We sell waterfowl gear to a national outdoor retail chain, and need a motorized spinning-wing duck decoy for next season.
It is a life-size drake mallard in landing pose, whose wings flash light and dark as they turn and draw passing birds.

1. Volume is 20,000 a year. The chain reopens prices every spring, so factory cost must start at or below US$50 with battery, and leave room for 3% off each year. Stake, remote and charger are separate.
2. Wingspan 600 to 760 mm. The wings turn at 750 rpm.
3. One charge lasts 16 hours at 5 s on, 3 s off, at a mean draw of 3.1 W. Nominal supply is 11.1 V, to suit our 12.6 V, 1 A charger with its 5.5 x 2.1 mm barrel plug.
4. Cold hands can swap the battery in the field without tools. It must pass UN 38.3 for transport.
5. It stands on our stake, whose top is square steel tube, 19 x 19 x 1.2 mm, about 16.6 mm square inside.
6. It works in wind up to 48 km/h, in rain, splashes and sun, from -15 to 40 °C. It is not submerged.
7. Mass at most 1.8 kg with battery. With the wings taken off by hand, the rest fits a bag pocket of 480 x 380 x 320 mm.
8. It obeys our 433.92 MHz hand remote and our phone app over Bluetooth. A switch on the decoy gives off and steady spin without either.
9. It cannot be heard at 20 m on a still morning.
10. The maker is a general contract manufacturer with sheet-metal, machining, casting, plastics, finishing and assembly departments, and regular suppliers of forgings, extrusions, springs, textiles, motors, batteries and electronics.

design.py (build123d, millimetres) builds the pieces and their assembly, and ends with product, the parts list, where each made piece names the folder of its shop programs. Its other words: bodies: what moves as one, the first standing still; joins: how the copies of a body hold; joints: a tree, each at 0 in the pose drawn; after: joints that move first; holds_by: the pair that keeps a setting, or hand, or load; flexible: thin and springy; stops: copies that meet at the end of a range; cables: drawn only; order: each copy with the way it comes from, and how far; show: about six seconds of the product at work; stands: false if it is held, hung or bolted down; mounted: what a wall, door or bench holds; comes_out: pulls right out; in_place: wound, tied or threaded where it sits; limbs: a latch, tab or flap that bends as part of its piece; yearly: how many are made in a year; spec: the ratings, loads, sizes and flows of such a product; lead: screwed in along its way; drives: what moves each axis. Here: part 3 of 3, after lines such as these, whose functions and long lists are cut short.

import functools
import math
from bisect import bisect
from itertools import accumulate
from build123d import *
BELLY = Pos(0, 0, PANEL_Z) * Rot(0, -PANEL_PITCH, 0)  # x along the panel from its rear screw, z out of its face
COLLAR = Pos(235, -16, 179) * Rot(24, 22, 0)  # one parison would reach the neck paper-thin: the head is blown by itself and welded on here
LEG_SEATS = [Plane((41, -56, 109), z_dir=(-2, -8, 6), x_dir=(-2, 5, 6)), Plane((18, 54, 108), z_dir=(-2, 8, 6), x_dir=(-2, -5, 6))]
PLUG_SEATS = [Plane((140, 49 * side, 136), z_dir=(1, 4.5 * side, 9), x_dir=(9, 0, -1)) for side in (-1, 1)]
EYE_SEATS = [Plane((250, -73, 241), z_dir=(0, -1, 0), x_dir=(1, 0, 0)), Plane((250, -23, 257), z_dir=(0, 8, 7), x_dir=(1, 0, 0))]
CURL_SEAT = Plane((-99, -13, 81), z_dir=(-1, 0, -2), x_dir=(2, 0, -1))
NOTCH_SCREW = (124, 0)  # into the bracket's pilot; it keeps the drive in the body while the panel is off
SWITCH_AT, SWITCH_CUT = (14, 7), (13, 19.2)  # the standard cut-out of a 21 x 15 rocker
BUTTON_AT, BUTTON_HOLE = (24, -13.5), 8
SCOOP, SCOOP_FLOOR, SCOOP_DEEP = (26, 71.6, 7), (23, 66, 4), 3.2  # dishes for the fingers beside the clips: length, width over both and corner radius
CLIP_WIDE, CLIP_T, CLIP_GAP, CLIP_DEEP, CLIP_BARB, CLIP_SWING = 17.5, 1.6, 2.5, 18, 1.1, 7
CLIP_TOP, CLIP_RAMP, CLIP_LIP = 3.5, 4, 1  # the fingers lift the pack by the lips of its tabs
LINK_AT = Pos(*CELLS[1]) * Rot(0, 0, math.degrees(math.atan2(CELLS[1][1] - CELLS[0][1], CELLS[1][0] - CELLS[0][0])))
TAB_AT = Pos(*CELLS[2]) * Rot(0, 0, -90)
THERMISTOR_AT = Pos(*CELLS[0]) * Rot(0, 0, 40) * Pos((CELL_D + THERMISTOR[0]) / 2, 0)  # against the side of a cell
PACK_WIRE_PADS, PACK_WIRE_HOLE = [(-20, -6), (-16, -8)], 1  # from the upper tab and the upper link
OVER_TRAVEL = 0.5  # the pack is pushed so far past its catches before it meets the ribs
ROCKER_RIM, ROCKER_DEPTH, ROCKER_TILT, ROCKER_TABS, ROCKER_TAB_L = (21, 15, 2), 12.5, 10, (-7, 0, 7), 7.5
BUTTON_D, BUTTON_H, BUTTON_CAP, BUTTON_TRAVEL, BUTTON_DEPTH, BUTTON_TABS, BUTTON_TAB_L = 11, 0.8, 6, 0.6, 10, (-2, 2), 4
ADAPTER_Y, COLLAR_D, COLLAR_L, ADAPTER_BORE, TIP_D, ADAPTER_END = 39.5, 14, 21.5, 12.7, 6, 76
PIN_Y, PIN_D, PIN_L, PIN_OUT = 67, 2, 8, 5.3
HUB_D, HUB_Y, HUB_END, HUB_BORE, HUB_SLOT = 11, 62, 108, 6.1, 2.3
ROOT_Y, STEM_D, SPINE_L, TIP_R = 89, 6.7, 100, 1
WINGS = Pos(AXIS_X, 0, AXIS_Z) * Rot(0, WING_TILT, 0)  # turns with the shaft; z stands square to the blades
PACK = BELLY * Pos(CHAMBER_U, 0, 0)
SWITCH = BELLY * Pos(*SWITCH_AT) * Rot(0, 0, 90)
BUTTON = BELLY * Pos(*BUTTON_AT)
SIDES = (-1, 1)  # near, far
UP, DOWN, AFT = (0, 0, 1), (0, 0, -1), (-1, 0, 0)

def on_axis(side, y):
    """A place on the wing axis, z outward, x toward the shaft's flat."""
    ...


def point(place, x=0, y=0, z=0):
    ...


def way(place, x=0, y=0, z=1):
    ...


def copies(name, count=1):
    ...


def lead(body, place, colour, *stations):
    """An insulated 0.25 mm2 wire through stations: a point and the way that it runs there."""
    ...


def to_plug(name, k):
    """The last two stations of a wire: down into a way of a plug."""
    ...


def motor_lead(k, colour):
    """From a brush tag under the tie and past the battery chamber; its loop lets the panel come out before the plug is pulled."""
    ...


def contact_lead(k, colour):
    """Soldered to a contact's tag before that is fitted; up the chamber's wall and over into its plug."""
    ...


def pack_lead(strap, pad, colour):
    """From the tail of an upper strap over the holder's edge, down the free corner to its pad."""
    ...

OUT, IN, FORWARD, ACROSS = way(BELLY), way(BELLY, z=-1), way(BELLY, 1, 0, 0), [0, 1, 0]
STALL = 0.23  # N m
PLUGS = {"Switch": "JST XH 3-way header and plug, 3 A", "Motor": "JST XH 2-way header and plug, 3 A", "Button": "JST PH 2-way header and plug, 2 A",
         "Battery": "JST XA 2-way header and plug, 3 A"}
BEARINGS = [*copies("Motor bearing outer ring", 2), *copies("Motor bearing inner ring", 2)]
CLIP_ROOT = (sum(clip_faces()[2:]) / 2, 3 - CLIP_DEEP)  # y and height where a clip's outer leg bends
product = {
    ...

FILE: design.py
    "joins": [
        ["Head-1", "Body-1", "weld"],  # rim on rim, by hot plate
        *([copy, "Head-1", "snap"] for copy in copies("Eye", 2)),
        *([copy, "Body-1", "snap"] for copy in ("Near leg-1", "Far leg-1", "Tail curls-1", *copies("Hole plug", 2))),
        *([copy, "Body-1", "crimp"] for copy in copies("Rivet nut", 3)),
        *([copy, "Motor bracket-1", "press"] for copy in (*copies("Clinch nut", 4), "Bracket pilot-1")),
        *([copy, "Belly panel-1", "snap"] for copy in ("Switch housing-1", "Button housing-1")),
        *([copy, "Control board-1", "solder"] for copy in ("Aerial-1", *(f"{name} socket-1" for name in PLUGS))),
        *([f"{a}-{k}", f"{b}-{k}", kind] for k in (1, 2) for a, b, kind in (("Drive pin", "Shaft adapter", "press"), ("Key pin", "Shaft adapter", "press"))),
        ["Near wing-1", "Wing hub-1", "weld"], ["Far wing-1", "Wing hub-2", "weld"],  # ultrasonic, with an energy director on each cheek of the fork
        ["Cable tie-1", "Motor bracket-1", "tie"],
        ["Cell pad-1", "Battery cover-1", "glue"],  # self-adhesive
        ["Jack cap-1", "Battery case-1", "snap"],
        ["Thermistor-1", "Cell-1", "glue"],  # heat-conducting silicone
        ["Battery cover-1", "Battery case-1", "weld"],  # ultrasonic, with an energy director on the case's rim
        *([strap, f"Cell-{k}", "weld"] for strap, cells in (("Cell link-1", (1, 2)), ("Cell link-2", (2, 3)), ("Cell tab-1", (3,)), ("Cell tab-2", (1,))) for k in cells),
        *([copy, "Protection board-1", "solder"] for copy in ("Cell link-1", "Cell tab-1", "Charging jack-1", "Thermistor-1", *copies("Battery terminal", 2)))],
    "joints": [
        {"name": "wings", "type": "hinge", "on": "duck", "moves": "shaft", "at": point(WINGS), "axis": ACROSS},
        # Each wing is pulled off by hand against its magnet.
        *({"name": f"{name} off", "type": "slide", "on": "shaft", "moves": name, "at": point(on_axis(side, PIN_Y)), "axis": [0, side, 0],
           "range": [0, ADAPTER_END - HUB_Y + 5], "comes_out": True, "holds_by": [f"Magnet-{k}", f"Shaft adapter-{k}"]}
          for k, side, name in ((1, -1, "near wing"), (2, 1, "far wing"))),
        {"name": "power", "type": "hinge", "on": "duck", "moves": "rocker", "at": point(SWITCH, z=ROCKER_RIM[2] / 2), "axis": FORWARD,
         "range": [-ROCKER_TILT, ROCKER_TILT], "holds_by": ["Switch housing-1", "Switch rocker-1"]},
        {"name": "pairing", "type": "slide", "on": "duck", "moves": "button", "at": point(BUTTON), "axis": IN, "range": [0, BUTTON_TRAVEL],
         "holds_by": ["Button housing-1", "Button cap-1"]},
        {"name": "battery", "type": "slide", "on": "duck", "moves": "battery", "at": point(PACK), "axis": OUT, "range": [-OVER_TRAVEL, 90], "comes_out": True,
         "after": {"near clip": CLIP_SWING, "far clip": CLIP_SWING}, "holds_by": "hand"}],  # only on its way: at home the contacts press it against the barbs
    "limbs": [{"name": f"{name} clip", "of": "Battery cover-1", "at": point(PACK, 0, side * CLIP_ROOT[0], CLIP_ROOT[1]), "axis": way(PACK, side, 0, 0), "range": [0, CLIP_SWING],
               "box": [[-CLIP_WIDE, min(side * (CLIP_ROOT[0] - CLIP_T), side * SCOOP[1] / 2), CLIP_ROOT[1]], [CLIP_WIDE, max(side * (CLIP_ROOT[0] - CLIP_T), side * SCOOP[1] / 2), CLIP_TOP + 1]]}
              for name, side in zip(("near", "far"), SIDES)],
    "stops": [{"joint": "battery", "at": -OVER_TRAVEL, "between": ["Battery case-1", "Belly panel-1"]},
              *({"joint": f"{name} off", "at": 0, "between": [f"Magnet-{k}", f"Shaft adapter-{k}"]} for k, name in ((1, "near wing"), (2, "far wing"))),
              *({"joint": "power", "at": tilt, "between": ["Switch rocker-1", "Switch housing-1"]} for tilt in (-ROCKER_TILT, ROCKER_TILT)),
              *({"joint": "pairing", "at": at, "between": ["Button cap-1", "Button housing-1"]} for at in (0, BUTTON_TRAVEL))],
    "drives": [{"joint": "wings", "by": ["Motor case-1", "Motor rotor-1"], "rated": 0.04, "peak": STALL, "speed": 4500, "brake": False}],
    # Supply rails
    #   pack, 11.1 V (9 to 12.6), 3 A: three cells -> protection board (4 A fuse, cell monitor, cut-off) -> terminals -> bronze contacts -> two wires on the XA plug
    #     by the thermistor on a cell, the monitor allows charging from 0 to 45 C and discharge from -20 to 65 C
    #   motor rail, 11.1 V, 2 A: XA plug -> 2.5 A fuse -> main transistor, which is off while the rocker stands in the middle
    #   logic, 3.3 V, 30 mA: fuse -> rocker (red wire) -> I or II (orange, yellow) -> regulator, for the Bluetooth module and the 433 MHz receiver
    #   charge, 12.6 V, 1 A: outside charger -> jack -> 0.1 ohm shunt -> pack; with the plug in, the light is red above 0.1 A and green below
    # Loads and inputs
    #   wing motor, 0.38 A, 2 A at stall: bridge of four transistors of 5 A or more, each on its own output, with a current shunt; red and black wires on the 2-way XH plug. No brake or encoder.
    #     the module reads the rail, and narrows the pulses above 11.1 V so that the wings stay at 750 rpm
    #     it turns the bridge off when the shunt has read over 1 A for 3 s, and keeps it off until the rocker has been switched off
    #   hand remote: helical aerial on the board -> 433 MHz receiver -> input of the Bluetooth module
    #   rocker: I remote or phone, II steady spin; three wires on the 3-way XH plug
    #   pairing button: input of the Bluetooth module; two wires on the PH plug
    #   upper cell tab and link: two wires down the free corner of the pack to the protection board
    "cables": [
        motor_lead(0, "red"), motor_lead(1, "black"), contact_lead(0, "red"), contact_lead(1, "black"),
        *(lead("duck", BELLY, colour, ((SWITCH_AT[0], SWITCH_AT[1] + y, -ROCKER_DEPTH - ROCKER_TAB_L), DOWN), *to_plug("switch", k))
          for k, (y, colour) in enumerate(zip(ROCKER_TABS, ("orange", "red", "yellow")))),
        *(lead("duck", BELLY, "white", ((BUTTON_AT[0], BUTTON_AT[1] + y, -BUTTON_DEPTH - BUTTON_TAB_L), DOWN), *to_plug("button", k)) for k, y in enumerate(BUTTON_TABS)),
        *(pack_lead(strap, pad, colour) for strap, pad, colour in zip((TAB_AT, LINK_AT), PACK_WIRE_PADS, ("red", "blue")))],
    "order": [
        {"put": ["Body-1"]},
        {"put": ["Head-1"], "from": way(COLLAR), "travel": 25},
        {"put": copies("Rivet nut", 3), "from": OUT, "travel": 25},
        *({"put": [copy], "from": way(seat.location), "travel": 25}
          for copy, seat in zip((*copies("Eye", 2), "Tail curls-1", "Near leg-1", "Far leg-1"), (*EYE_SEATS, CURL_SEAT, *LEG_SEATS))),
        {"group": "drive", "steps": [
            {"put": ["Motor bracket-1"]},
            {"put": [*copies("Clinch nut", 4), "Bracket pilot-1"], "from": IN, "travel": 90},
            {"put": ["Motor case-1", "Motor rotor-1", *BEARINGS], "from": IN, "travel": 50},
            {"put": copies("Motor screw", 4)[:2], "from": [0, -1, 0], "travel": 25},
            {"put": copies("Motor screw", 4)[2:], "from": ACROSS, "travel": 25},
            {"put": ["Cable tie-1"], "in_place": "tied"}]},
        # Held by the windows in its cheeks, it goes in lengthwise through the belly, and is given a quarter turn about its pilot as that rises into the ledge.
        {"put": ["@drive"], "lead": 40, "at": point(BELLY, *NOTCH_SCREW), "path": [way(BELLY, z=-10), way(BELLY, -20, 14, 0), way(BELLY, -44, 0, 0), way(BELLY, z=129)]},
        {"put": ["Bracket screw-1"], "from": OUT, "travel": 25},
        # Each adapter is keyed to its flat; turned by its tip, it shows the set screw to the access hole, in sight through the open belly.
        *(step for k, side in ((1, -1), (2, 1)) for step in (
            {"group": f"adapter {k}", "steps": [{"put": [f"Shaft adapter-{k}"]},
                                                {"put": [f"Drive pin-{k}"], "from": way(on_axis(side, 0), 0, 1, 0), "travel": 15},
                                                {"put": [f"Key pin-{k}", f"Set screw-{k}"], "from": way(WINGS), "travel": 10}]},
            {"put": [f"@adapter {k}"], "from": [0, side, 0], "travel": 50},
            {"put": [f"Hole plug-{k}"], "from": way(PLUG_SEATS[k - 1].location), "travel": 20})),
        {"put": ["Gasket-1"], "from": OUT, "travel": 25},
        {"group": "panel", "steps": [
            {"put": ["Belly panel-1"]},
            {"put": ["Switch housing-1", "Switch rocker-1", "Switch boot-1"], "path": [way(BELLY, z=21), way(BELLY, -40, 0, 0)]},
            {"put": ["Button housing-1", "Button cap-1"], "path": [way(BELLY, z=16), [0, -40, 0]]},
            {"put": copies("Battery contact", 2), "from": IN, "travel": 25},
            {"put": copies("Contact screw", 2), "from": IN, "travel": 20},
            {"group": "electronics", "steps": [
                {"put": ["Control board-1"]},
                {"put": ["Aerial-1", *(f"{name} socket-1" for name in PLUGS)], "from": OUT, "travel": 15}]},
            {"put": ["@electronics"], "from": IN, "travel": 30},
            {"put": copies("Board screw", 4), "from": IN, "travel": 20},
            {"put": ["Switch plug-1", "Button plug-1", "Battery plug-1"], "path": [way(BELLY, z=12), way(BELLY, -70, 0, 0)]},
            # The motor's plug hangs out of the belly on its leads, and goes in just before the panel is lowered.
            {"put": ["Motor plug-1"], "path": [way(BELLY, z=12), [0, 40, 0]]}]},
        {"put": ["@panel"], "from": OUT, "travel": 125},
        {"put": copies("Panel screw", 7), "from": OUT, "travel": 25},
        *(step for k, side, blade in ((1, -1, "Near wing-1"), (2, 1, "Far wing-1")) for step in (
            {"group": f"wing {k}", "steps": [{"put": [f"Wing hub-{k}"]},
                                             {"put": [f"Magnet-{k}"], "from": [0, side, 0], "travel": 40},
                                             {"put": [blade], "from": [0, side, 0], "travel": 35}]},
            {"put": [f"@wing {k}"], "from": [0, side, 0], "travel": 30})),
        {"group": "cells", "steps": [
            {"put": ["Protection board-1"]},
            {"put": copies("Battery terminal", 2), "from": IN, "travel": 10},
            {"put": ["Charging jack-1"], "from": OUT, "travel": 15},
            {"group": "stack", "steps": [
                {"put": ["Cell holder-1"]},
                {"put": copies("Cell", 3), "from": OUT, "travel": 15},
                {"put": ["Cell holder-2"], "from": OUT, "travel": 15},
                {"put": ["Cell link-1", "Cell tab-1"], "from": IN, "travel": 15},
                {"put": ["Cell link-2", "Cell tab-2"], "from": OUT, "travel": 15},
                {"put": ["Thermistor-1"], "from": way(PACK * THERMISTOR_AT, 1, 0, 0), "travel": 20}]},
            {"put": ["@stack"], "from": OUT, "travel": 25}]},
        {"group": "pack", "steps": [
            {"put": ["Battery case-1"]},
            {"put": copies("Terminal seal", 2), "from": OUT, "travel": 95},
            {"put": ["@cells"], "from": OUT, "travel": 95},
            {"group": "lid", "steps": [{"put": ["Battery cover-1"]}, {"put": ["Cell pad-1"], "from": IN, "travel": 25}]},
            {"put": ["@lid"], "from": OUT, "travel": 25},
            {"put": ["Jack cap-1"], "from": [0, -1, 0], "travel": 15}]},
        {"put": ["@pack"], "from": OUT, "travel": 110}],
    "show": [{"move": {"power": ROCKER_TILT}, "seconds": 0.5},
             {"move": {"wings": 2160}, "seconds": 5, "steady": True},
             {"move": {"power": 0}, "seconds": 0.5}],
    "stands": False, "mounted": ["Belly panel-1"],  # it works belly down, with its post in the socket of a stake
    "spec": {"grams": 1600,
             "volts": 11.1, "watts": 3.1, "run_hours": 16,  # the mean of 5 s on and 3 s off; in steady spin it takes 4.4 W for 12 hours
             # a wind of 48 km/h, square to each blade and to the flank; and the motor stalled by a held wing
             "loads": [*({"on": blade, "newtons": 4, "way": way(WINGS), "at": point(WINGS, 0, side * (ROOT_Y + 105), 0)} for blade, side in zip(("Near wing-1", "Far wing-1"), SIDES)),
                       {"on": "Body-1", "newtons": 6, "way": ACROSS}, {"joint": "wings", "newton_metres": STALL}]}}
